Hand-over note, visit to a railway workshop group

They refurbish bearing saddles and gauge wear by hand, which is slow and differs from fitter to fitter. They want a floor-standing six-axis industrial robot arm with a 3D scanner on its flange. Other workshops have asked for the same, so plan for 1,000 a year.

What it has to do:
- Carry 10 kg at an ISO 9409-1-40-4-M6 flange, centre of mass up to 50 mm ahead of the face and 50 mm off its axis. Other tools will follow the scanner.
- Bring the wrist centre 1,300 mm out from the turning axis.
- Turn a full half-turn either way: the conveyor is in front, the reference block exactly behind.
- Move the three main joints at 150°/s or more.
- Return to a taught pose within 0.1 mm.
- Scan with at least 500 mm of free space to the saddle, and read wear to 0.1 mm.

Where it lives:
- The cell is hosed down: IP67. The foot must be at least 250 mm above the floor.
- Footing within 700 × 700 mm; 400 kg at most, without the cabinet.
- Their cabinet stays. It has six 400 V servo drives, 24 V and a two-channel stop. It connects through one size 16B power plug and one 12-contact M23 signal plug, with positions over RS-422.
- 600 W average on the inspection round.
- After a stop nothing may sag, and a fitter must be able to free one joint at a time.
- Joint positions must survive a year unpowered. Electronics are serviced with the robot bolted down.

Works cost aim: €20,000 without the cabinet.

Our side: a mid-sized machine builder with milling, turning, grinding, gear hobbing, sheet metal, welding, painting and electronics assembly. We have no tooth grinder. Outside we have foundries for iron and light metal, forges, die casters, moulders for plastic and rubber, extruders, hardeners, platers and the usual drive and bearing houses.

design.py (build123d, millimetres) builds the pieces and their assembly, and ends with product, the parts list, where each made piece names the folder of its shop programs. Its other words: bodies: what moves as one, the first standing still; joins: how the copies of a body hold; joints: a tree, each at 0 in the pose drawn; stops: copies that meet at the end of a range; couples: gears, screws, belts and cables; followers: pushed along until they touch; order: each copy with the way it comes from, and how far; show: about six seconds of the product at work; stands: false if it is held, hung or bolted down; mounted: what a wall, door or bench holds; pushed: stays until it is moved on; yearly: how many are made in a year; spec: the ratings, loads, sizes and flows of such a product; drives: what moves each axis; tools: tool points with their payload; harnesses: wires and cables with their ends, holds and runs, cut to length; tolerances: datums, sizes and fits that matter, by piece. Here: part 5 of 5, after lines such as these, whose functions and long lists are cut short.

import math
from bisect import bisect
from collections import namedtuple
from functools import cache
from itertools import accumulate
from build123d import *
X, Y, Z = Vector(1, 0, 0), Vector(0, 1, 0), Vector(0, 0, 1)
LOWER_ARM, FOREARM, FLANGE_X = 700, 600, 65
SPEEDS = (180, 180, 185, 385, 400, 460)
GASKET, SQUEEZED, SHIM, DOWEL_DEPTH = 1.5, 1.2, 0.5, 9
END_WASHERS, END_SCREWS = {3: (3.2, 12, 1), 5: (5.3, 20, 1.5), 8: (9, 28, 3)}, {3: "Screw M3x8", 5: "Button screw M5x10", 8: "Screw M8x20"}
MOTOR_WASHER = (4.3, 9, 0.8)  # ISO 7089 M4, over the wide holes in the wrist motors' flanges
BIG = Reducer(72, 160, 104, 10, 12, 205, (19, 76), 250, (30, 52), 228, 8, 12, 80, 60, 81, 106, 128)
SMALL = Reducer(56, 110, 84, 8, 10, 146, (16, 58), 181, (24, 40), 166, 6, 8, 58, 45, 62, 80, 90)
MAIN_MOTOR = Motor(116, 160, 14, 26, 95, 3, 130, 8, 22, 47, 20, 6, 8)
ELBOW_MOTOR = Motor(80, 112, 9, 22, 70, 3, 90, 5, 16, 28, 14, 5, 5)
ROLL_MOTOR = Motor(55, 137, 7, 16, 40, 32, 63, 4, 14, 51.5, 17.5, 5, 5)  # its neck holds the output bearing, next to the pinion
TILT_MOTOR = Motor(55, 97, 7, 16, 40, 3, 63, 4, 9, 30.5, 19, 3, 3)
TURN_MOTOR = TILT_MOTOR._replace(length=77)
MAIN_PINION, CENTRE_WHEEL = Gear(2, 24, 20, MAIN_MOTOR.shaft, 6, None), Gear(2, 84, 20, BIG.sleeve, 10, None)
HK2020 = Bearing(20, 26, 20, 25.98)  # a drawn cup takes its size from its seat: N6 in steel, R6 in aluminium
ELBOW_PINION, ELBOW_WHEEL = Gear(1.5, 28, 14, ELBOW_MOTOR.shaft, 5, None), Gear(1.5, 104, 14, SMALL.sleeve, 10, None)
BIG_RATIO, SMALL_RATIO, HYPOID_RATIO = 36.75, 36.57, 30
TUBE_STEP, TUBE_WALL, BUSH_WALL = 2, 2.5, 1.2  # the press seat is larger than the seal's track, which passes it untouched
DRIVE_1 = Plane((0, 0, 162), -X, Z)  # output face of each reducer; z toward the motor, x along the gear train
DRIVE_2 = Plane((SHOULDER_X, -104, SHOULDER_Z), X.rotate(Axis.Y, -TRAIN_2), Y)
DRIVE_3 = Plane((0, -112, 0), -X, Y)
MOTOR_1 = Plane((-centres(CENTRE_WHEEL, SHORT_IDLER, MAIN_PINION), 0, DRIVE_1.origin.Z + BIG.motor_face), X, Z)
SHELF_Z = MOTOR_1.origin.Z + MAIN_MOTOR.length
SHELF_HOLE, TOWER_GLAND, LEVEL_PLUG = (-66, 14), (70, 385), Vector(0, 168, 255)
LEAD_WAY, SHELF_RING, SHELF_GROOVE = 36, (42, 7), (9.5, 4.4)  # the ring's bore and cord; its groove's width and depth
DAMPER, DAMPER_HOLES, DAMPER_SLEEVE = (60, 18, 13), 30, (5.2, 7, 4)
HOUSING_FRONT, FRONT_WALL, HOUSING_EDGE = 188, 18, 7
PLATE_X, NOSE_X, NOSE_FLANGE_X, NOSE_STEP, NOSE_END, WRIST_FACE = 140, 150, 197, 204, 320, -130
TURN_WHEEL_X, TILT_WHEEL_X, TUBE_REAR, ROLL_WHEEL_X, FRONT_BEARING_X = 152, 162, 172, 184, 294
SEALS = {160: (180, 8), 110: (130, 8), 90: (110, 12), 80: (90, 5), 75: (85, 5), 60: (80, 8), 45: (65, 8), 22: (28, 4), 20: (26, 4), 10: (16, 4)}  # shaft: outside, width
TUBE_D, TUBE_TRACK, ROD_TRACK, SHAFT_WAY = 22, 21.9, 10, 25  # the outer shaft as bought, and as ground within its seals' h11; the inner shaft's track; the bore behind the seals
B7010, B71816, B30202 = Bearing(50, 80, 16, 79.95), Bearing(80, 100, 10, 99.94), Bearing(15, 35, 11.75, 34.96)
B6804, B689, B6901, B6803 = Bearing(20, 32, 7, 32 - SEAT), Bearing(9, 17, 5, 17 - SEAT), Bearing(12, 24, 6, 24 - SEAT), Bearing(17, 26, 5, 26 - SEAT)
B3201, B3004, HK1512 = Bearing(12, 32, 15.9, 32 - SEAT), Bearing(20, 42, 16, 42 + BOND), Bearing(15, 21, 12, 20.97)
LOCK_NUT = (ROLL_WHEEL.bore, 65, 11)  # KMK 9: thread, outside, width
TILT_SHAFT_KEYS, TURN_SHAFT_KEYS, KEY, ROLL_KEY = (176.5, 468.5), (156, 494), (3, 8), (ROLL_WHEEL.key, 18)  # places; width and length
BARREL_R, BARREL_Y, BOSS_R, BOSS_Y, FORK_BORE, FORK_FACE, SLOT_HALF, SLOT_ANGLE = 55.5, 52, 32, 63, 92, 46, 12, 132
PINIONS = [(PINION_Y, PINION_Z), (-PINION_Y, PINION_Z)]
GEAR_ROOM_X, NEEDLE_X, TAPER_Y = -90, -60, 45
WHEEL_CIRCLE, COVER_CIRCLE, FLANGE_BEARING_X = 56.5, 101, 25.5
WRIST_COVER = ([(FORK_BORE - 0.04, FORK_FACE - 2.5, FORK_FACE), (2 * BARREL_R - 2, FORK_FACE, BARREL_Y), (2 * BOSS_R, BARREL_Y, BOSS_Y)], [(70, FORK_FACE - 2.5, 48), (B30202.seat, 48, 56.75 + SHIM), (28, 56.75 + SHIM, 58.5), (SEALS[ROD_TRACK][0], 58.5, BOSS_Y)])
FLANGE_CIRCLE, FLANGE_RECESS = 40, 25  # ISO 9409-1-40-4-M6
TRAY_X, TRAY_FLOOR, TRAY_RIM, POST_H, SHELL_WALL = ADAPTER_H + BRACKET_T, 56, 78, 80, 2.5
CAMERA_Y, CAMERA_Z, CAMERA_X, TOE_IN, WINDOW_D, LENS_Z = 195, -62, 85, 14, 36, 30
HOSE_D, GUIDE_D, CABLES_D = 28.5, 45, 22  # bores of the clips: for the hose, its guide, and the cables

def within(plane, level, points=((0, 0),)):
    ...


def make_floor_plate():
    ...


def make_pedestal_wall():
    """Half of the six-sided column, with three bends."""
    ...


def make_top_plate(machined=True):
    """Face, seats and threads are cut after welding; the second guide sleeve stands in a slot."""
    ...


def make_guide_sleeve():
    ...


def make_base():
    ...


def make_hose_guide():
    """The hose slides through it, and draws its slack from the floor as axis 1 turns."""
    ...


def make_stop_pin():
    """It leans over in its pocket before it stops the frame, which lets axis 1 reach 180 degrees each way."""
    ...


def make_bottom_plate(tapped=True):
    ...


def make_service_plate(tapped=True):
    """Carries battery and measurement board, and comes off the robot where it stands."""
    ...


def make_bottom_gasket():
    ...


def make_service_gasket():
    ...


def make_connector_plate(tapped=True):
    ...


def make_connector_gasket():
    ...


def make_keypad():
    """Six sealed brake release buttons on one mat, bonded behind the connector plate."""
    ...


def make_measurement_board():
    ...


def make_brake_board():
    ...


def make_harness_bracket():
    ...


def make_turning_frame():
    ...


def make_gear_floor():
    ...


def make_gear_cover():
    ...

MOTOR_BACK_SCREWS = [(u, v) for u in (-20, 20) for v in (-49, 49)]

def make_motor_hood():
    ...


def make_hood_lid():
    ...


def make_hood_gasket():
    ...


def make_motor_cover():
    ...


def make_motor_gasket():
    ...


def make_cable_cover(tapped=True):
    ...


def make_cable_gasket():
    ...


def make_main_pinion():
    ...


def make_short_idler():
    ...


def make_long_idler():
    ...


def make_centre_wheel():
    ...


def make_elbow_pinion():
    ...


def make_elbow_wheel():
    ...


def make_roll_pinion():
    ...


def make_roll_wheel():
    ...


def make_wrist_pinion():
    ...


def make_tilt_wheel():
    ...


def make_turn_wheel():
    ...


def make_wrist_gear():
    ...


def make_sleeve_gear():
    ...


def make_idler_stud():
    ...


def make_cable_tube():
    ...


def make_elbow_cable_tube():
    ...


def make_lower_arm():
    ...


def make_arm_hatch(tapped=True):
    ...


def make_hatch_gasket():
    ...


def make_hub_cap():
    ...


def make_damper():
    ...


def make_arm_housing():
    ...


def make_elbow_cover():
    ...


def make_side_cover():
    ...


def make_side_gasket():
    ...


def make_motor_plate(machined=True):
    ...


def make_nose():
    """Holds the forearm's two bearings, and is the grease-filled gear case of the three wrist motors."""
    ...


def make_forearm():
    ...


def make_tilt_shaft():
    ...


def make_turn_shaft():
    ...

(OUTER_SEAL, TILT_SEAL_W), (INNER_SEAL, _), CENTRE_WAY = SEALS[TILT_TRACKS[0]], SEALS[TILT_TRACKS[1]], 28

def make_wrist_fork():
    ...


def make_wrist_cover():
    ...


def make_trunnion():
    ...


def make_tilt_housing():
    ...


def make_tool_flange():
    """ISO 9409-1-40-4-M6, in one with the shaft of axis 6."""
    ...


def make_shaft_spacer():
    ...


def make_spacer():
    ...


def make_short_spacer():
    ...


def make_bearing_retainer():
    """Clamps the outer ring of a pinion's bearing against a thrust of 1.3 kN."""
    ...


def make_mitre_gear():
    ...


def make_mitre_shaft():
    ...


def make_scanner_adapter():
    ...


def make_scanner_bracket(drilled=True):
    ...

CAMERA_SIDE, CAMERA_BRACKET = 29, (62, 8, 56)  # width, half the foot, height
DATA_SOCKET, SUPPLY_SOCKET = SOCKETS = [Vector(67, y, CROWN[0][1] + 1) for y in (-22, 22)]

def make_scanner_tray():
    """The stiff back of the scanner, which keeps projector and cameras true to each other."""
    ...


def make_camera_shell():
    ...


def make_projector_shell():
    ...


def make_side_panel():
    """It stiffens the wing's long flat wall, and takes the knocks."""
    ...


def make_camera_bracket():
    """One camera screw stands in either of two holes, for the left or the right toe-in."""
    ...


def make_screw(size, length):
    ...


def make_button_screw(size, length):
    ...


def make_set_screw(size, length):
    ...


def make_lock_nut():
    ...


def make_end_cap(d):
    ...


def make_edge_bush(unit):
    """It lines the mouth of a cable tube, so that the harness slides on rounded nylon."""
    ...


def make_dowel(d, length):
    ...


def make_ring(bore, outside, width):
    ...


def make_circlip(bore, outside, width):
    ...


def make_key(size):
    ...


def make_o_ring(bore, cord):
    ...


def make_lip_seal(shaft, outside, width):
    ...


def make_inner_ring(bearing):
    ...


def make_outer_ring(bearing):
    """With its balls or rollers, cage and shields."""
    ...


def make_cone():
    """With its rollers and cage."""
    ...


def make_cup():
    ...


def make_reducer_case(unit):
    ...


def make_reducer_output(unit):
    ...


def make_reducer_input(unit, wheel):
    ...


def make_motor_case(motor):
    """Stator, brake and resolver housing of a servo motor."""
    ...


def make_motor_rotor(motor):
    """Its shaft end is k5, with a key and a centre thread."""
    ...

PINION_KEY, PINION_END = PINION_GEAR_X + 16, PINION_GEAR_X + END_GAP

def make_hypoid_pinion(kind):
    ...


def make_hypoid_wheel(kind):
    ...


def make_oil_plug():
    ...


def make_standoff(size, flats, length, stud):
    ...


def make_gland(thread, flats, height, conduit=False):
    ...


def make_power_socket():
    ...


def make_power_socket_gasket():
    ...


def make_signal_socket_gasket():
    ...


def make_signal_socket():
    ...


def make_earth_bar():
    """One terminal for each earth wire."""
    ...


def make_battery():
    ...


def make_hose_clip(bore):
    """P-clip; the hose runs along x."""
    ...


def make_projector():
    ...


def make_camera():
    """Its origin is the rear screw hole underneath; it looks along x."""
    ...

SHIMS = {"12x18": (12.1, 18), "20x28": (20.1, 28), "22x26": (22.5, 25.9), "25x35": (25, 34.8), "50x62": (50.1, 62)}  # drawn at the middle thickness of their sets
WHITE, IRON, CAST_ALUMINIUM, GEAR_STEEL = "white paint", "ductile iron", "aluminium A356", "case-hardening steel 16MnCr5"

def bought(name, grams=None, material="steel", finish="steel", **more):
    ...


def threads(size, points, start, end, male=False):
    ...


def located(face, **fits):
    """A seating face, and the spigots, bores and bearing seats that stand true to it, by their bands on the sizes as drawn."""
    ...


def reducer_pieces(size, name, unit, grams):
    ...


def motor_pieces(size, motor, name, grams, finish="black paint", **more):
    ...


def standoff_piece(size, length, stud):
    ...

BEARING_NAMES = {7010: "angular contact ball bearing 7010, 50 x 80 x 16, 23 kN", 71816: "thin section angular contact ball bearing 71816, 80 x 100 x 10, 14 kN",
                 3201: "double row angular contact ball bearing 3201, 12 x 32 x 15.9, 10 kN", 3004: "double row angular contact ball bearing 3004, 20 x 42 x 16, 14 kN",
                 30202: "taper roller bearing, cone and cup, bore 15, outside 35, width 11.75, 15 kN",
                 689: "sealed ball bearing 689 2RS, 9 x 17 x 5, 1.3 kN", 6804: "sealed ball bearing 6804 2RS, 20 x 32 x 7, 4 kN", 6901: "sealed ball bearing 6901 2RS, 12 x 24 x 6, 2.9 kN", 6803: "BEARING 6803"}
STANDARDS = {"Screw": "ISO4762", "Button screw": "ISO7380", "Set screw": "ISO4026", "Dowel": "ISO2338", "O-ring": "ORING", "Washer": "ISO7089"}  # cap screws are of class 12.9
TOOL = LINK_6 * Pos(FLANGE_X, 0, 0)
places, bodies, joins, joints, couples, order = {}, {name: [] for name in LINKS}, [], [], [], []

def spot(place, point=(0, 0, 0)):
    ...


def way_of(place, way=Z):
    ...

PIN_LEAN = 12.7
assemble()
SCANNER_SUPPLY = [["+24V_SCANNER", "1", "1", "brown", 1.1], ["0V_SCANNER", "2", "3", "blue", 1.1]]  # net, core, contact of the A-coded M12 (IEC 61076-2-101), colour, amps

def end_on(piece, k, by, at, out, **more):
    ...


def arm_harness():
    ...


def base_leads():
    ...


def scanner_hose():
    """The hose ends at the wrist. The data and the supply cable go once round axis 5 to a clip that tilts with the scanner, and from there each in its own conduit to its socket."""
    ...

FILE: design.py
def scanner_leads():
    top = lambda socket: (socket.Y, LENS_Z + 38, 14)
    leads = [{"name": "Data lead", "after": "Projector-1", "ends": {"socket": end_on("Data socket", 0, "lead", (0, 0, -6), -Z), "projector": end_on("Projector", 0, "RJ45", top(DATA_SOCKET), Y, fitted_in_place=True)},
              "runs": [["socket", 95, "projector"]], "cables": [{"kind": "Cat6", "d": 5, "from": "socket", "to": "projector"}]},
             {"name": "Supply lead", "after": "Projector-1", "ends": {"socket": end_on("Supply socket", 0, "lead", (0, 0, -6), -Z, row=way_of(TOOL, Y)), "projector": end_on("Projector", 0, "JST XH 2", top(SUPPLY_SOCKET), Y, row=way_of(TOOL, Y), fitted_in_place=True)},
              "runs": [{"via": ["socket", 115, "projector"], "cover": "twisted"}], "wires": [[net, f"socket.{contact}", f"projector.{core}", f"AWG22 {colour}", amps] for net, core, contact, colour, amps in SCANNER_SUPPLY]}]
    for k, (side, name) in enumerate(((-1, "right"), (1, "left"))):
        leads.append({"name": f"Camera lead, {name}", "after": f"@{name} camera",
                      "ends": {"hub": end_on("Projector", 0, "USB-C", (38 * side, LENS_Z, 13), X * side), "camera": end_on("Camera", k, "USB-C", (-6, -side * CAMERA_SIDE / 2, CAMERA_SIDE / 2), -Y * side, row=way_of(TOOL, Z))},
                      "runs": [["hub", 150, "camera"]], "cables": [{"kind": "USB cable", "d": 4, "from": "hub", "to": "camera", "amps": 0.6}]})
    return leads


harnesses = [arm_harness(), *base_leads(), scanner_hose(), *scanner_leads()]


def placed(piece, shape):
    return [place * shape for place in places[piece]]


if __name__ == "__main__":
    assembly = Compound(children=[
        *placed("Floor plate", make_floor_plate()),  # Floor plate
        *placed("Pedestal wall", make_pedestal_wall()),  # Pedestal wall
        *placed("Top plate", make_top_plate()),  # Top plate
        *placed("Guide sleeve", make_guide_sleeve()),  # Guide sleeve
        *placed("Base", make_base()),  # Base
        *placed("Hose guide", make_hose_guide()),  # Hose guide
        *placed("Stop pin", make_stop_pin()),  # Stop pin
        *placed("Bottom plate", make_bottom_plate()),  # Bottom plate
        *placed("Bottom gasket", make_bottom_gasket()),  # Bottom gasket
        *placed("Service plate", make_service_plate()),  # Service plate
        *placed("Service gasket", make_service_gasket()),  # Service gasket
        *placed("Connector plate", make_connector_plate()),  # Connector plate
        *placed("Connector gasket", make_connector_gasket()),  # Connector gasket
        *placed("Keypad", make_keypad()),  # Keypad
        *placed("Measurement board", make_measurement_board()),  # Measurement board
        *placed("Brake board", make_brake_board()),  # Brake board
        *placed("Harness bracket", make_harness_bracket()),  # Harness bracket
        *placed("Turning frame", make_turning_frame()),  # Turning frame
        *placed("Gear floor", make_gear_floor()),  # Gear floor
        *placed("Gear cover", make_gear_cover()),  # Gear cover
        *placed("Motor hood", make_motor_hood()),  # Motor hood
        *placed("Hood lid", make_hood_lid()),  # Hood lid
        *placed("Hood gasket", make_hood_gasket()),  # Hood gasket
        *placed("Motor cover", make_motor_cover()),  # Motor cover
        *placed("Motor gasket", make_motor_gasket()),  # Motor gasket
        *placed("Cable cover", make_cable_cover()),  # Cable cover
        *placed("Cable gasket", make_cable_gasket()),  # Cable gasket
        *placed("Main pinion", make_main_pinion()),  # Main pinion
        *placed("Short idler", make_short_idler()),  # Short idler
        *placed("Long idler", make_long_idler()),  # Long idler
        *placed("Centre wheel", make_centre_wheel()),  # Centre wheel
        *placed("Elbow pinion", make_elbow_pinion()),  # Elbow pinion
        *placed("Elbow wheel", make_elbow_wheel()),  # Elbow wheel
        *placed("Roll pinion", make_roll_pinion()),  # Roll pinion
        *placed("Roll wheel", make_roll_wheel()),  # Roll wheel
        *placed("Wrist pinion", make_wrist_pinion()),  # Wrist pinion
        *placed("Tilt wheel", make_tilt_wheel()),  # Tilt wheel
        *placed("Turn wheel", make_turn_wheel()),  # Turn wheel
        *placed("Wrist gear", make_wrist_gear()),  # Wrist gear
        *placed("Sleeve gear", make_sleeve_gear()),  # Sleeve gear
        *placed("Idler stud", make_idler_stud()),  # Idler stud
        *placed("Cable tube", make_cable_tube()),  # Cable tube
        *placed("Elbow cable tube", make_elbow_cable_tube()),  # Elbow cable tube
        *placed("Lower arm", make_lower_arm()),  # Lower arm
        *placed("Arm hatch", make_arm_hatch()),  # Arm hatch
        *placed("Hatch gasket", make_hatch_gasket()),  # Hatch gasket
        *placed("Hub cap", make_hub_cap()),  # Hub cap
        *placed("Damper", make_damper()),  # Damper
        *placed("Arm housing", make_arm_housing()),  # Arm housing
        *placed("Elbow cover", make_elbow_cover()),  # Elbow cover
        *placed("Side cover", make_side_cover()),  # Side cover
        *placed("Side gasket", make_side_gasket()),  # Side gasket
        *placed("Motor plate", make_motor_plate()),  # Motor plate
        *placed("Nose", make_nose()),  # Nose
        *placed("Forearm", make_forearm()),  # Forearm
        *placed("Tilt shaft", make_tilt_shaft()),  # Tilt shaft
        *placed("Turn shaft", make_turn_shaft()),  # Turn shaft
        *placed("Wrist fork", make_wrist_fork()),  # Wrist fork
        *placed("Wrist cover", make_wrist_cover()),  # Wrist cover
        *placed("Trunnion", make_trunnion()),  # Trunnion
        *placed("Tilt housing", make_tilt_housing()),  # Tilt housing
        *placed("Tool flange", make_tool_flange()),  # Tool flange
        *placed("Spacer", make_spacer()),  # Spacer
        *placed("Short spacer", make_short_spacer()),  # Short spacer
        *placed("Shaft spacer", make_shaft_spacer()),  # Shaft spacer
        *placed("Bearing retainer", make_bearing_retainer()),  # Bearing retainer
        *placed("Mitre gear", make_mitre_gear()),  # Mitre gear
        *placed("Mitre shaft", make_mitre_shaft()),  # Mitre shaft
        *placed("Scanner adapter", make_scanner_adapter()),  # Scanner adapter
        *placed("Scanner bracket", make_scanner_bracket()),  # Scanner bracket
        *placed("Scanner tray", make_scanner_tray()),  # Scanner tray
        *placed("Camera bracket", make_camera_bracket()),  # Camera bracket
        *placed("Camera shell", make_camera_shell()),  # Camera shell
        *placed("Projector shell", make_projector_shell()),  # Projector shell
        *placed("Side panel", make_side_panel()),  # Side panel
        *placed("Screw M3x6", make_screw(3, 6)),  # Screw M3x6
        *placed("Screw M3x8", make_screw(3, 8)),  # Screw M3x8
        *placed("Screw M4x6", make_screw(4, 6)),  # Screw M4x6
        *placed("Screw M4x10", make_screw(4, 10)),  # Screw M4x10
        *placed("Screw M4x12", make_screw(4, 12)),  # Screw M4x12
        *placed("Screw M4x16", make_screw(4, 16)),  # Screw M4x16
        *placed("Screw M4x20", make_screw(4, 20)),  # Screw M4x20
        *placed("Screw M5x10", make_screw(5, 10)),  # Screw M5x10
        *placed("Screw M5x16", make_screw(5, 16)),  # Screw M5x16
        *placed("Screw M5x20", make_screw(5, 20)),  # Screw M5x20
        *placed("Screw M5x60", make_screw(5, 60)),  # Screw M5x60
        *placed("Screw M6x10", make_screw(6, 10)),  # Screw M6x10
        *placed("Screw M6x20", make_screw(6, 20)),  # Screw M6x20
        *placed("Screw M6x25", make_screw(6, 25)),  # Screw M6x25
        *placed("Screw M8x20", make_screw(8, 20)),  # Screw M8x20
        *placed("Screw M8x25", make_screw(8, 25)),  # Screw M8x25
        *placed("Screw M8x35", make_screw(8, 35)),  # Screw M8x35
        *placed("Screw M10x35", make_screw(10, 35)),  # Screw M10x35
        *placed("Screw M16x55", make_screw(16, 55)),  # Screw M16x55
        *placed("Screw M16x65", make_screw(16, 65)),  # Screw M16x65
        *placed("Button screw M5x10", make_button_screw(5, 10)),  # Button screw M5x10
        *placed("Button screw M5x12", make_button_screw(5, 12)),  # Button screw M5x12
        *placed("Button screw M5x20", make_button_screw(5, 20)),  # Button screw M5x20
        *placed("Set screw M5x8", make_set_screw(5, 8)),  # Set screw M5x8
        *placed("Dowel 6x12", make_dowel(6, 12)),  # Dowel 6x12
        *placed("Dowel 6x16", make_dowel(6, 16)),  # Dowel 6x16
        *placed("Dowel 6x20", make_dowel(6, 20)),  # Dowel 6x20
        *placed("Dowel 8x20", make_dowel(8, 20)),  # Dowel 8x20
        *placed("Main reducer case", make_reducer_case(BIG)),  # Main reducer case
        *placed("Main reducer output", make_reducer_output(BIG)),  # Main reducer output
        *placed("Main reducer input", make_reducer_input(BIG, CENTRE_WHEEL)),  # Main reducer input
        *placed("Elbow reducer case", make_reducer_case(SMALL)),  # Elbow reducer case
        *placed("Elbow reducer output", make_reducer_output(SMALL)),  # Elbow reducer output
        *placed("Elbow reducer input", make_reducer_input(SMALL, ELBOW_WHEEL)),  # Elbow reducer input
        *placed("Main motor", make_motor_case(MAIN_MOTOR)),  # Main motor
        *placed("Main motor rotor", make_motor_rotor(MAIN_MOTOR)),  # Main motor rotor
        *placed("Elbow motor", make_motor_case(ELBOW_MOTOR)),  # Elbow motor
        *placed("Elbow motor rotor", make_motor_rotor(ELBOW_MOTOR)),  # Elbow motor rotor
        *placed("Roll motor", make_motor_case(ROLL_MOTOR)),  # Roll motor
        *placed("Roll motor rotor", make_motor_rotor(ROLL_MOTOR)),  # Roll motor rotor
        *placed("Tilt motor", make_motor_case(TILT_MOTOR)),  # Tilt motor
        *placed("Tilt motor rotor", make_motor_rotor(TILT_MOTOR)),  # Tilt motor rotor
        *placed("Turn motor", make_motor_case(TURN_MOTOR)),  # Turn motor
        *placed("Turn motor rotor", make_motor_rotor(TURN_MOTOR)),  # Turn motor rotor
        *placed("Bearing 7010 outer ring", make_outer_ring(B7010)),  # Bearing 7010 outer ring
        *placed("Bearing 7010 inner ring", make_inner_ring(B7010)),  # Bearing 7010 inner ring
        *placed("Bearing 71816 outer ring", make_outer_ring(B71816)),  # Bearing 71816 outer ring
        *placed("Bearing 71816 inner ring", make_inner_ring(B71816)),  # Bearing 71816 inner ring
        *placed("Bearing 6804 outer ring", make_outer_ring(B6804)),  # Bearing 6804 outer ring
        *placed("Bearing 6804 inner ring", make_inner_ring(B6804)),  # Bearing 6804 inner ring
        *placed("Bearing 689 outer ring", make_outer_ring(B689)),  # Bearing 689 outer ring
        *placed("Bearing 689 inner ring", make_inner_ring(B689)),  # Bearing 689 inner ring
        *placed("Bearing 3201 outer ring", make_outer_ring(B3201)),  # Bearing 3201 outer ring
        *placed("Bearing 3201 inner ring", make_inner_ring(B3201)),  # Bearing 3201 inner ring
        *placed("Bearing 3004 outer ring", make_outer_ring(B3004)),  # Bearing 3004 outer ring
        *placed("Bearing 3004 inner ring", make_inner_ring(B3004)),  # Bearing 3004 inner ring
        *placed("Bearing 6803 outer ring", make_outer_ring(B6803)),  # Bearing 6803 outer ring
        *placed("Bearing 6803 inner ring", make_inner_ring(B6803)),  # Bearing 6803 inner ring
        *placed("Bearing 6901 outer ring", make_outer_ring(B6901)),  # Bearing 6901 outer ring
        *placed("Bearing 6901 inner ring", make_inner_ring(B6901)),  # Bearing 6901 inner ring
        *placed("Bearing 30202 outer ring", make_cup()),  # Bearing 30202 outer ring
        *placed("Bearing 30202 inner ring", make_cone()),  # Bearing 30202 inner ring
        *placed("Lip seal 160", make_lip_seal(160, *SEALS[160])),  # Lip seal 160
        *placed("Lip seal 110", make_lip_seal(110, *SEALS[110])),  # Lip seal 110
        *placed("Lip seal 90", make_lip_seal(90, *SEALS[90])),  # Lip seal 90
        *placed("Lip seal 80", make_lip_seal(80, *SEALS[80])),  # Lip seal 80
        *placed("Lip seal 75", make_lip_seal(75, *SEALS[75])),  # Lip seal 75
        *placed("Lip seal 60", make_lip_seal(60, *SEALS[60])),  # Lip seal 60
        *placed("Lip seal 45", make_lip_seal(45, *SEALS[45])),  # Lip seal 45
        *placed("Lip seal 22", make_lip_seal(TUBE_TRACK, *SEALS[TUBE_D])),  # Lip seal 22
        *placed("Lip seal 20", make_lip_seal(20, *SEALS[20])),  # Lip seal 20
        *placed("Lip seal 10", make_lip_seal(ROD_TRACK, *SEALS[ROD_TRACK])),  # Lip seal 10
        *placed("O-ring 201x2", make_o_ring(201.4, 2)),  # O-ring 201x2
        *placed("O-ring 142x2", make_o_ring(142.4, 2)),  # O-ring 142x2
        *placed("O-ring 97x2", make_o_ring(97, 2)),  # O-ring 97x2
        *placed("O-ring 72x2", make_o_ring(72, 2)),  # O-ring 72x2
        *placed("O-ring 42x2", make_o_ring(42, 2)),  # O-ring 42x2
        *placed("O-ring 42x7", make_o_ring(*SHELF_RING)),  # O-ring 42x7
        *placed("Needle bearing HK2020", make_ring(HK2020.bore + 0.02, HK2020.outside, HK2020.width)),  # Needle bearing HK2020
        *placed("Needle bearing HK1512", make_ring(HK1512.bore + 0.02, HK1512.outside, HK1512.width)),  # Needle bearing HK1512
        *placed("Thrust washer", make_ring(20.1, 35, 1)),  # Thrust washer
        *placed("End washer M3", make_ring(*END_WASHERS[3])),  # End washer M3
        *placed("End washer M5", make_ring(*END_WASHERS[5])),  # End washer M5
        *placed("End washer M8", make_ring(*END_WASHERS[8])),  # End washer M8
        *placed("Spacer ring", make_ring(9.1, 12, 2)),  # Spacer ring
        *placed("Large spacer ring", make_ring(20.1, 24, 1)),  # Large spacer ring
        *placed("Washer M4", make_ring(*MOTOR_WASHER)),  # Washer M4
        *placed("Washer M5", make_ring(5.3, 10, 1)),  # Washer M5
        *placed("Washer M16", make_ring(17, 30, 3)),  # Washer M16
        *placed("End cap 26", make_end_cap(B6803.outside)),  # End cap 26
        *placed("End cap 28", make_end_cap(CENTRE_WAY)),  # End cap 28
        *placed("Circlip 80", make_circlip(72, 83.5, 2.5)),  # Circlip 80

        *placed("Lock nut", make_lock_nut()),  # Lock nut
        *placed("Spring pin", make_ring(5, 8.04, 45)),  # Spring pin
        *placed("Key 3x8", make_key(KEY)),  # Key 3x8
        *placed("Key 8x18", make_key(ROLL_KEY)),  # Key 8x18
        *placed("Tilt hypoid pinion", make_hypoid_pinion("Tilt")),  # Tilt hypoid pinion
        *placed("Turn hypoid pinion", make_hypoid_pinion("Turn")),  # Turn hypoid pinion
        *placed("Tilt hypoid wheel", make_hypoid_wheel("Tilt")),  # Tilt hypoid wheel
        *placed("Turn hypoid wheel", make_hypoid_wheel("Turn")),  # Turn hypoid wheel
        *placed("Oil plug", make_oil_plug()),  # Oil plug
        *placed("Standoff M3x8", make_standoff(3, 5.5, 8, 4)),  # Standoff M3x8
        *placed("Standoff M4x80", make_standoff(4, 7, POST_H, 8)),  # Standoff M4x80
        *placed("Shim 12x18", make_ring(*SHIMS["12x18"], SHIM)),  # Shim 12x18
        *placed("Shim 20x28", make_ring(*SHIMS["20x28"], SHIM)),  # Shim 20x28
        *placed("Shim 22x26", make_ring(*SHIMS["22x26"], SHIM)),  # Shim 22x26
        *placed("Shim 25x35", make_ring(*SHIMS["25x35"], SHIM)),  # Shim 25x35
        *placed("Shim 50x62", make_ring(*SHIMS["50x62"], SHIM)),  # Shim 50x62
        *placed("Damper sleeve", make_ring(*DAMPER_SLEEVE)),  # Damper sleeve
        *placed("Gland", make_gland(20, 24, 22, conduit=True)),  # Gland
        *placed("Data socket", make_gland(12, 16, 14)),  # Data socket
        *placed("Supply socket", make_gland(12, 16, 14)),  # Supply socket
        *placed("Vent plug", make_gland(12, 17, 7)),  # Vent plug
        *placed("Main edge bush", make_edge_bush(BIG)),  # Main edge bush
        *placed("Elbow edge bush", make_edge_bush(SMALL)),  # Elbow edge bush
        *placed("Earth bar", make_earth_bar()),  # Earth bar
        *placed("Power socket", make_power_socket()),  # Power socket
        *placed("Signal socket", make_signal_socket()),  # Signal socket
        *placed("Power socket gasket", make_power_socket_gasket()),  # Power socket gasket
        *placed("Signal socket gasket", make_signal_socket_gasket()),  # Signal socket gasket
        *placed("Battery", make_battery()),  # Battery
        *placed("Hose clip", make_hose_clip(HOSE_D)),  # Hose clip
        *placed("Guide clip", make_hose_clip(GUIDE_D)),  # Guide clip
        *placed("Cable clip", make_hose_clip(CABLES_D)),  # Cable clip
        *placed("Projector", make_projector()),  # Projector
        *placed("Camera", make_camera()),  # Camera
        *placed("Window", make_dowel(WINDOW_D, 1.5)),  # Window
    ])

product = {
    "name": "Six-axis industrial robot arm with 3D scanner",
    "yearly": 1000,
    "pieces": {
        "Floor plate": {"folder": "floor_plate", "material": "mild steel S235", "finish": WHITE},
        "Pedestal wall": {"folder": "pedestal_wall", "material": "mild steel S235", "finish": WHITE},
        "Top plate": {"folder": "top_plate", "material": "mild steel S235", "finish": WHITE},
        "Guide sleeve": {"folder": "guide_sleeve", "material": "steel C45", "finish": "blackened steel"},
        "Base": {"folder": "base", "material": IRON, "finish": WHITE},
        "Hose guide": {"folder": "hose_guide", "material": "aluminium 6061-T6", "finish": "aluminium"},
        "Stop pin": {"folder": "stop_pin", "material": "alloy steel 42CrMo4", "finish": WHITE},
        "Bottom plate": {"folder": "bottom_plate", "material": "aluminium 6061-T6", "finish": "aluminium"},
        "Bottom gasket": {"folder": "bottom_gasket", "material": "rubber NBR", "finish": "black rubber"},
        "Service plate": {"folder": "service_plate", "material": "aluminium 6061-T6", "finish": "aluminium"},
        "Service gasket": {"folder": "service_gasket", "material": "rubber NBR", "finish": "black rubber"},
        "Connector plate": {"folder": "connector_plate", "material": "aluminium 6061-T6", "finish": WHITE},
        "Connector gasket": {"folder": "connector_gasket", "material": "rubber NBR", "finish": "black rubber"},
        "Keypad": {"folder": "keypad", "material": "rubber NBR", "finish": "black rubber"},
        "Measurement board": {"folder": "measurement_board", "material": "FR4", "finish": "green paint"},
        "Brake board": {"folder": "brake_board", "material": "FR4", "finish": "green paint"},
        "Harness bracket": {"folder": "harness_bracket", "material": "galvanised steel DX51D", "finish": "zinc steel"},
        "Turning frame": {"folder": "turning_frame", "material": IRON, "finish": WHITE},
        "Gear floor": {"folder": "gear_floor", "material": IRON, "finish": WHITE},
        "Gear cover": {"folder": "gear_cover", "material": IRON, "finish": WHITE},
        "Motor hood": {"folder": "motor_hood", "material": CAST_ALUMINIUM, "finish": WHITE},
        "Hood lid": {"folder": "hood_lid", "material": CAST_ALUMINIUM, "finish": WHITE},
        "Hood gasket": {"folder": "hood_gasket", "material": "rubber NBR", "finish": "black rubber"},
        "Motor cover": {"folder": "motor_cover", "material": CAST_ALUMINIUM, "finish": WHITE},
        "Motor gasket": {"folder": "motor_gasket", "material": "rubber NBR", "finish": "black rubber"},
        "Cable cover": {"folder": "cable_cover", "material": "aluminium 5052-H32", "finish": WHITE},
        "Cable gasket": {"folder": "cable_gasket", "material": "rubber NBR", "finish": "black rubber"},
        "Main pinion": {"folder": "main_pinion", "material": GEAR_STEEL, "finish": "steel"},
        "Short idler": {"folder": "short_idler", "material": GEAR_STEEL, "finish": "steel"},
        "Long idler": {"folder": "long_idler", "material": GEAR_STEEL, "finish": "steel"},
        "Centre wheel": {"folder": "centre_wheel", "material": GEAR_STEEL, "finish": "steel"},
        "Elbow pinion": {"folder": "elbow_pinion", "material": GEAR_STEEL, "finish": "steel"},
        "Elbow wheel": {"folder": "elbow_wheel", "material": GEAR_STEEL, "finish": "steel"},
        "Roll pinion": {"folder": "roll_pinion", "material": GEAR_STEEL, "finish": "steel"},
        "Roll wheel": {"folder": "roll_wheel", "material": GEAR_STEEL, "finish": "steel"},
        "Wrist pinion": {"folder": "wrist_pinion", "material": GEAR_STEEL, "finish": "steel"},
        "Tilt wheel": {"folder": "tilt_wheel", "material": GEAR_STEEL, "finish": "steel"},
        "Turn wheel": {"folder": "turn_wheel", "material": GEAR_STEEL, "finish": "steel"},
        "Wrist gear": {"folder": "wrist_gear", "material": GEAR_STEEL, "finish": "steel"},
        "Sleeve gear": {"folder": "sleeve_gear", "material": GEAR_STEEL, "finish": "steel"},
        "Idler stud": {"folder": "idler_stud", "material": GEAR_STEEL, "finish": "steel"},
        "Cable tube": {"folder": "cable_tube", "material": "steel C45", "finish": "steel"},
        "Elbow cable tube": {"folder": "elbow_cable_tube", "material": "steel C45", "finish": "steel"},
        "Lower arm": {"folder": "lower_arm", "material": IRON, "finish": WHITE},
        "Arm hatch": {"folder": "arm_hatch", "material": "aluminium 6061-T6", "finish": WHITE},
        "Hatch gasket": {"folder": "hatch_gasket", "material": "rubber NBR", "finish": "black rubber"},
        "Hub cap": {"folder": "hub_cap", "material": "TPU", "finish": "white plastic"},
        "Damper": {"folder": "damper", "material": "rubber NBR", "finish": "black rubber"},
        "Arm housing": {"folder": "arm_housing", "material": CAST_ALUMINIUM, "finish": WHITE},
        "Elbow cover": {"folder": "elbow_cover", "material": CAST_ALUMINIUM, "finish": WHITE},
        "Side cover": {"folder": "side_cover", "material": CAST_ALUMINIUM, "finish": WHITE},
        "Side gasket": {"folder": "side_gasket", "material": "rubber NBR", "finish": "black rubber"},
        "Motor plate": {"folder": "motor_plate", "material": "aluminium 6061-T6", "finish": "aluminium"},
        "Nose": {"folder": "nose", "material": CAST_ALUMINIUM, "finish": WHITE},
        "Forearm": {"folder": "forearm", "material": IRON, "finish": WHITE},
        "Tilt shaft": {"folder": "tilt_shaft", "material": "steel C45", "finish": "steel"},
        "Turn shaft": {"folder": "turn_shaft", "material": "steel C45", "finish": "steel"},
        "Wrist fork": {"folder": "wrist_fork", "material": CAST_ALUMINIUM, "finish": WHITE},
        "Wrist cover": {"folder": "wrist_cover", "material": "aluminium 6061-T6", "finish": WHITE},
        "Trunnion": {"folder": "trunnion", "material": "alloy steel 42CrMo4", "finish": "nickel"},
        "Tilt housing": {"folder": "tilt_housing", "material": "steel C45", "finish": "nickel"},
        "Tool flange": {"folder": "tool_flange", "material": "alloy steel 42CrMo4", "finish": "nickel"},
        "Spacer": {"folder": "spacer", "material": "free-cutting steel 11SMnPb30", "finish": "steel"},
        "Short spacer": {"folder": "short_spacer", "material": "free-cutting steel 11SMnPb30", "finish": "steel"},
        "Shaft spacer": {"folder": "shaft_spacer", "material": "free-cutting steel 11SMnPb30", "finish": "steel"},
        "Bearing retainer": {"folder": "bearing_retainer", "material": "steel C45", "finish": "steel"},
        "Mitre gear": {"folder": "mitre_gear", "material": GEAR_STEEL, "finish": "steel"},
        "Mitre shaft": {"folder": "mitre_shaft", "material": GEAR_STEEL, "finish": "steel"},
        "Scanner adapter": {"folder": "scanner_adapter", "material": "aluminium 6061-T6", "finish": "#2c3444 paint"},
        "Scanner bracket": {"folder": "scanner_bracket", "material": "aluminium 6061-T6", "finish": "black paint"},
        "Scanner tray": {"folder": "scanner_tray", "material": CAST_ALUMINIUM, "finish": "black paint"},
        "Camera bracket": {"folder": "camera_bracket", "material": "galvanised steel DX51D", "finish": "zinc steel"},
        "Camera shell": {"folder": "camera_shell", "material": "ABS", "finish": "#2a62b8 plastic"},
        "Projector shell": {"folder": "projector_shell", "material": "ABS", "finish": "black plastic"},
        "Side panel": {"folder": "side_panel", "material": "aluminium 5052-H32", "finish": "#46566f paint"},
        **reducer_pieces("Main", "hollow cycloidal reducer, 100C size, 36.75 : 1, 980 N m, with angular contact main bearings for 2450 N m", BIG, (7600, 11000, 900)),
        **reducer_pieces("Elbow", "hollow cycloidal reducer, 27C size, 36.57 : 1, 265 N m, with angular contact main bearings for 980 N m", SMALL, (3700, 4400, 400)),
        **motor_pieces("Main", MAIN_MOTOR, "AC servo motor 2 kW, 400 V, 4.5 A, 7 N m, 20 N m peak, 4500 rpm, with oil-tight shaft, resolver and 24 V brake 16 N m", (6300, 2200), WHITE,
                       threads=threads(5, MOTOR_BACK_SCREWS, MAIN_MOTOR.length, MAIN_MOTOR.length - 12)),
        **motor_pieces("Elbow", ELBOW_MOTOR, "AC servo motor 750 W, 400 V, 2 A, 2.4 N m, 7.2 N m peak, 4500 rpm, with oil-tight shaft, resolver and 24 V brake 5 N m", (2500, 800)),
        **motor_pieces("Roll", ROLL_MOTOR, "AC servo gear motor 300 W, 400 V, 1 A, planetary head 16 : 1 with taper roller bearings in its neck for 2 kN, 11 N m, 26 N m peak, with oil-tight shaft, resolver and 24 V brake 1.5 N m", (1600, 400)),
        **motor_pieces("Tilt", TILT_MOTOR, "AC servo motor 300 W, 400 V, 1 A, 0.72 N m, 2.2 N m peak, 5000 rpm, with oil-tight shaft, resolver and 24 V brake 0.8 N m", (1150, 250)),
        **motor_pieces("Turn", TURN_MOTOR, "AC servo motor 150 W, 400 V, 0.5 A, 0.32 N m, 0.95 N m peak, 5000 rpm, with oil-tight shaft, resolver and 24 V brake 0.35 N m", (850, 170)),
        # The shop has no hypoid generator, so both sets come lapped in pairs from a gear cutter
        **{f"{axis} hypoid {part}": bought(f"high-ratio hypoid reducer gear set {HYPOID_RATIO} : 1, {hand} hand, lapped pair", **({"threads": threads(5, [(0, 0)], PINION_END, PINION_END + 10)} if part == "pinion" else {}))
           for axis, hand in (("Tilt", "right"), ("Turn", "left")) for part in ("pinion", "wheel")},
        **{f"Bearing {size} {ring} ring": bought(name, material="bearing steel") for size, name in BEARING_NAMES.items() for ring in ("outer", "inner")},
        **{f"Lip seal {d}": bought(f"rotary shaft seal {d} x {outside} x {width}, FKM", material="rubber FKM", finish="black rubber") for d, (outside, width) in SEALS.items()},
        **{name: {"bought": f"{STANDARDS[kind]} {size}" + " with nylon locking patch" * kind.endswith("crew"), "finish": "black rubber" if kind == "O-ring" else "zinc steel"} for name in places for kind, _, size in [name.rpartition(" ")] if kind in STANDARDS},
        "O-ring 42x7": {"bought": "ORING 42x7 of 50 Shore A", "finish": "black rubber"},
        "Needle bearing HK2020": bought("drawn cup needle bearing HK2020, 20 x 26 x 20", 24),
        "Needle bearing HK1512": bought("drawn cup needle bearing HK1512, 15 x 21 x 12", 11),
        "Thrust washer": bought("hardened thrust washer AS2035, 20 x 35 x 1"),
        **{f"End washer M{size}": bought(f"large washer {bore} x {outside} x {thickness}") for size, (bore, outside, thickness) in END_WASHERS.items()},
        "Spacer ring": bought("precision spacer ring 9 x 12 x 2"),
        "Large spacer ring": bought("precision spacer ring 20 x 24 x 1"),
        **{f"End cap {d}": bought(f"sealing end cap {d} x 4, NBR", material="rubber NBR", finish="black rubber") for d in (B6803.outside, CENTRE_WAY)},
        "Circlip 80": bought("internal circlip DIN 472 80 x 2.5", material="spring steel", flexible=True),
        "Lock nut": bought("slotted lock nut KMK 9 with locking insert, M45 x 1.5, 65 x 11", threads=threads(LOCK_NUT[0], [(0, 0)], 0, LOCK_NUT[2])),
        "Spring pin": bought("spring pin ISO 8752 8 x 45", material="spring steel"),
        "Key 3x8": bought("parallel key DIN 6885 A 3 x 3 x 8"),
        "Key 8x18": bought("parallel key DIN 6885 A 8 x 7 x 18"),
        "Oil plug": bought("screw plug DIN908 M12x1.5 with sealing ring", finish="zinc steel", threads=threads(12, [(0, 0)], 0, -10, True)),
        "Standoff M3x8": standoff_piece(3, 8, 4),
        "Standoff M4x80": standoff_piece(4, POST_H, 8),
        **{f"Shim {size}": bought(f"shim ring {size.replace('x', ' x ')}, from a set of 0.3 to 0.7 in steps of 0.02") for size in SHIMS},
        **{f"{size} edge bush": bought(f"open snap bushing for a {unit.tube - 2 * TUBE_WALL:g} hole, nylon", material="PA6", finish="black plastic") for size, unit in (("Main", BIG), ("Elbow", SMALL))},
        "Earth bar": bought("brass earth bar, 8 screw terminals for 0.5 to 6 mm2", material="brass", finish="brass"),
        "Vent plug": bought("membrane vent plug M12 x 1.5, IP68", 3, "PA6", "black plastic", threads=threads(12, [(0, 0)], 0, -6, True)),
        "Damper sleeve": bought("steel spacer sleeve 5.2 x 7 x 4", finish="zinc steel"),
        "Gland": bought("conduit gland M20 x 1.5 for corrugated conduit NW 12, with seal and locking clip, IP68", 12, "PA6", "black plastic", threads=threads(20, [(0, 0)], 0, -6, True)),
        **{f"{kind} socket": bought(f"M12 {coding} feed-through socket with lead", 18, "brass", "nickel", threads=threads(12, [(0, 0)], 0, -6, True)) for kind, coding in (("Data", "X-coded 8-pin"), ("Supply", "A-coded 4-pin"))},
        "Power socket": bought("heavy-duty bulkhead socket, size 16B, 32 contacts and earth, 500 V 16 A, IP67", 230, "aluminium", "grey paint"),
        "Signal socket": bought("M23 flange socket, 12 contacts, IP67", 55, "brass", "nickel"),
        **{f"{kind} socket gasket": bought(f"flange gasket for {size}, NBR 1.5", material="rubber NBR", finish="black rubber") for kind, size in (("Power", "a size 16B housing"), ("Signal", "an M23 housing"))},
        "Battery": bought("lithium primary battery pack 7.2 V 3.6 Ah with protection, for the turn counters", 70, "ABS", "black plastic"),
        "Hose clip": bought("P-clip 28 x 15, rubber lined", 18, finish="black rubber"),
        "Guide clip": bought("P-clip 45 x 15", 25, finish="zinc steel"),
        "Cable clip": bought("P-clip 22 x 15, rubber lined", 15, finish="black rubber"),
        "Projector": bought("blue LED fringe projector with camera hub and Ethernet port, 24 V 25 W", 850, "aluminium", "black paint"),
        "Camera": bought("industrial camera, 5 megapixels, USB, with 16 mm lens", 130, "aluminium", "black paint", threads=threads(3, [(0, 0), (16, 0)], 0, 5.5)),
        "Window": bought("coated glass window 36 x 1.5", 4, "glass", "clear"),
    },
    "bodies": bodies,
    "joins": joins,
    "joints": joints,
    "couples": couples,
    "followers": [{"joint": "stop pin", "between": ["Stop pin-1", "Gear floor-1"], "pushed": True}],
    "stops": [{"joint": "stop pin", "at": side * PIN_LEAN, "between": ["Stop pin-1", "Base-1"]} for side in (-1, 1)],  # axes 1 to 3 meet theirs just past their ranges
    # Ratios in all: 128.6, 128.6, 135.8, 52.2, 61.3 and 61.3, with 80% through the main axes and 60% through a hypoid pair. Peaks are what the gears bear, and no wrist brake gives more.
    "drives": [
        {"joint": "axis 1", "by": ["Main motor-1", "Main motor rotor-1"], "rated": 720, "peak": 1900, "speed": SPEEDS[0], "brake": True},
        {"joint": "axis 2", "by": ["Main motor-2", "Main motor rotor-2"], "rated": 720, "peak": 1900, "speed": SPEEDS[1], "brake": True},
        {"joint": "axis 3", "by": ["Elbow motor-1", "Elbow motor rotor-1"], "rated": 260, "peak": 660, "speed": SPEEDS[2], "brake": True},
        {"joint": "axis 4", "by": ["Roll motor-1", "Roll motor rotor-1"], "rated": 33, "peak": 80, "speed": SPEEDS[3], "brake": True},
        {"joint": "axis 5", "by": ["Tilt motor-1", "Tilt motor rotor-1"], "rated": 21, "peak": 50, "speed": SPEEDS[4], "brake": True, "with": "axis 4"},
        {"joint": "axis 6", "by": ["Turn motor-1", "Turn motor rotor-1"], "rated": 10, "peak": 22, "speed": SPEEDS[5], "brake": True, "with": "axis 5"}],  # and with axis 4
    "tools": [{"on": "Tool flange-1", "at": spot(TOOL), "payload_kg": 10}],
    "tolerances": {
        **{piece: located(within(plane, unit.flange[0], [(unit.body / 2 + 3, 0)])[0], H7=within(plane, unit.flange[0] - 4, [(unit.body / 2, 0)]))
           for piece, unit, plane in (("Gear floor", BIG, DRIVE_1), ("Gear cover", BIG, DRIVE_2), ("Elbow cover", SMALL, DRIVE_3))},
        "Turning frame": {"general": "ISO 2768-mK", "datums": [[MOTOR_1.origin.X, MAIN_MOTOR.side / 2 - 3, MOTOR_1.origin.Z]], "features": [{"at": [SHELF_HOLE[0], SHELF_HOLE[1] + LEAD_WAY / 2 + 6, SHELF_Z], "place": 0.1}]},
        **{piece: located((HK2020.outside, 0, 0), JS6=[(HK2020.seat / 2, 0, HK2020.width / 2)]) for piece in ("Short idler", "Long idler")},
        "Nose": located((HOUSING_FRONT, 72, 56), JS6=[(x + 4, 0, bearing.seat / 2) for x, bearing in ((NOSE_STEP, B7010), (FRONT_BEARING_X, B71816))]),
        "Wrist fork": located((-COVER_CIRCLE / 2, FORK_FACE, 0), H7=[(0, FORK_FACE - 5, FORK_BORE / 2)], JS6=[(0, -TAPER_Y - 5, B30202.seat / 2), *((NEEDLE_X + 5, y, z - HK1512.seat / 2) for y, z in PINIONS)]),
        "Wrist cover": located((COVER_CIRCLE / 2, 0, FORK_FACE), h7=[(WRIST_COVER[0][0][0] / 2, 0, FORK_FACE - 1)], JS6=[(B30202.seat / 2, 0, BARREL_Y)]),
        "Tool flange": located((FLANGE_CIRCLE / 2, 0, FLANGE_X), H7=[(FLANGE_RECESS / 2, 0, FLANGE_X - 2)])},
    "harnesses": harnesses,
    "order": order,
    "show": [{"move": {f"axis {n + 1}": angle for n, angle in enumerate(pose)}, "seconds": seconds} for pose, seconds in (
        ((0, 20, 12, 0, 62, 0), 1.4), ((28, 34, -6, 48, 68, -50), 1.3), ((-28, 34, -6, -48, 68, 50), 1.6), ((0, 14, 50, 0, -55, 90), 1.3), ((0, 0, 0, 0, 0, 0), 1.2))],
    "stands": False,
    "mounted": ["Floor plate-1"],
    # IP67 is the arm's; the scanner's shells are vented and only keep dust and fingers out
    "spec": {"grams": 335000, "watts": 600, "ip": 67},
}
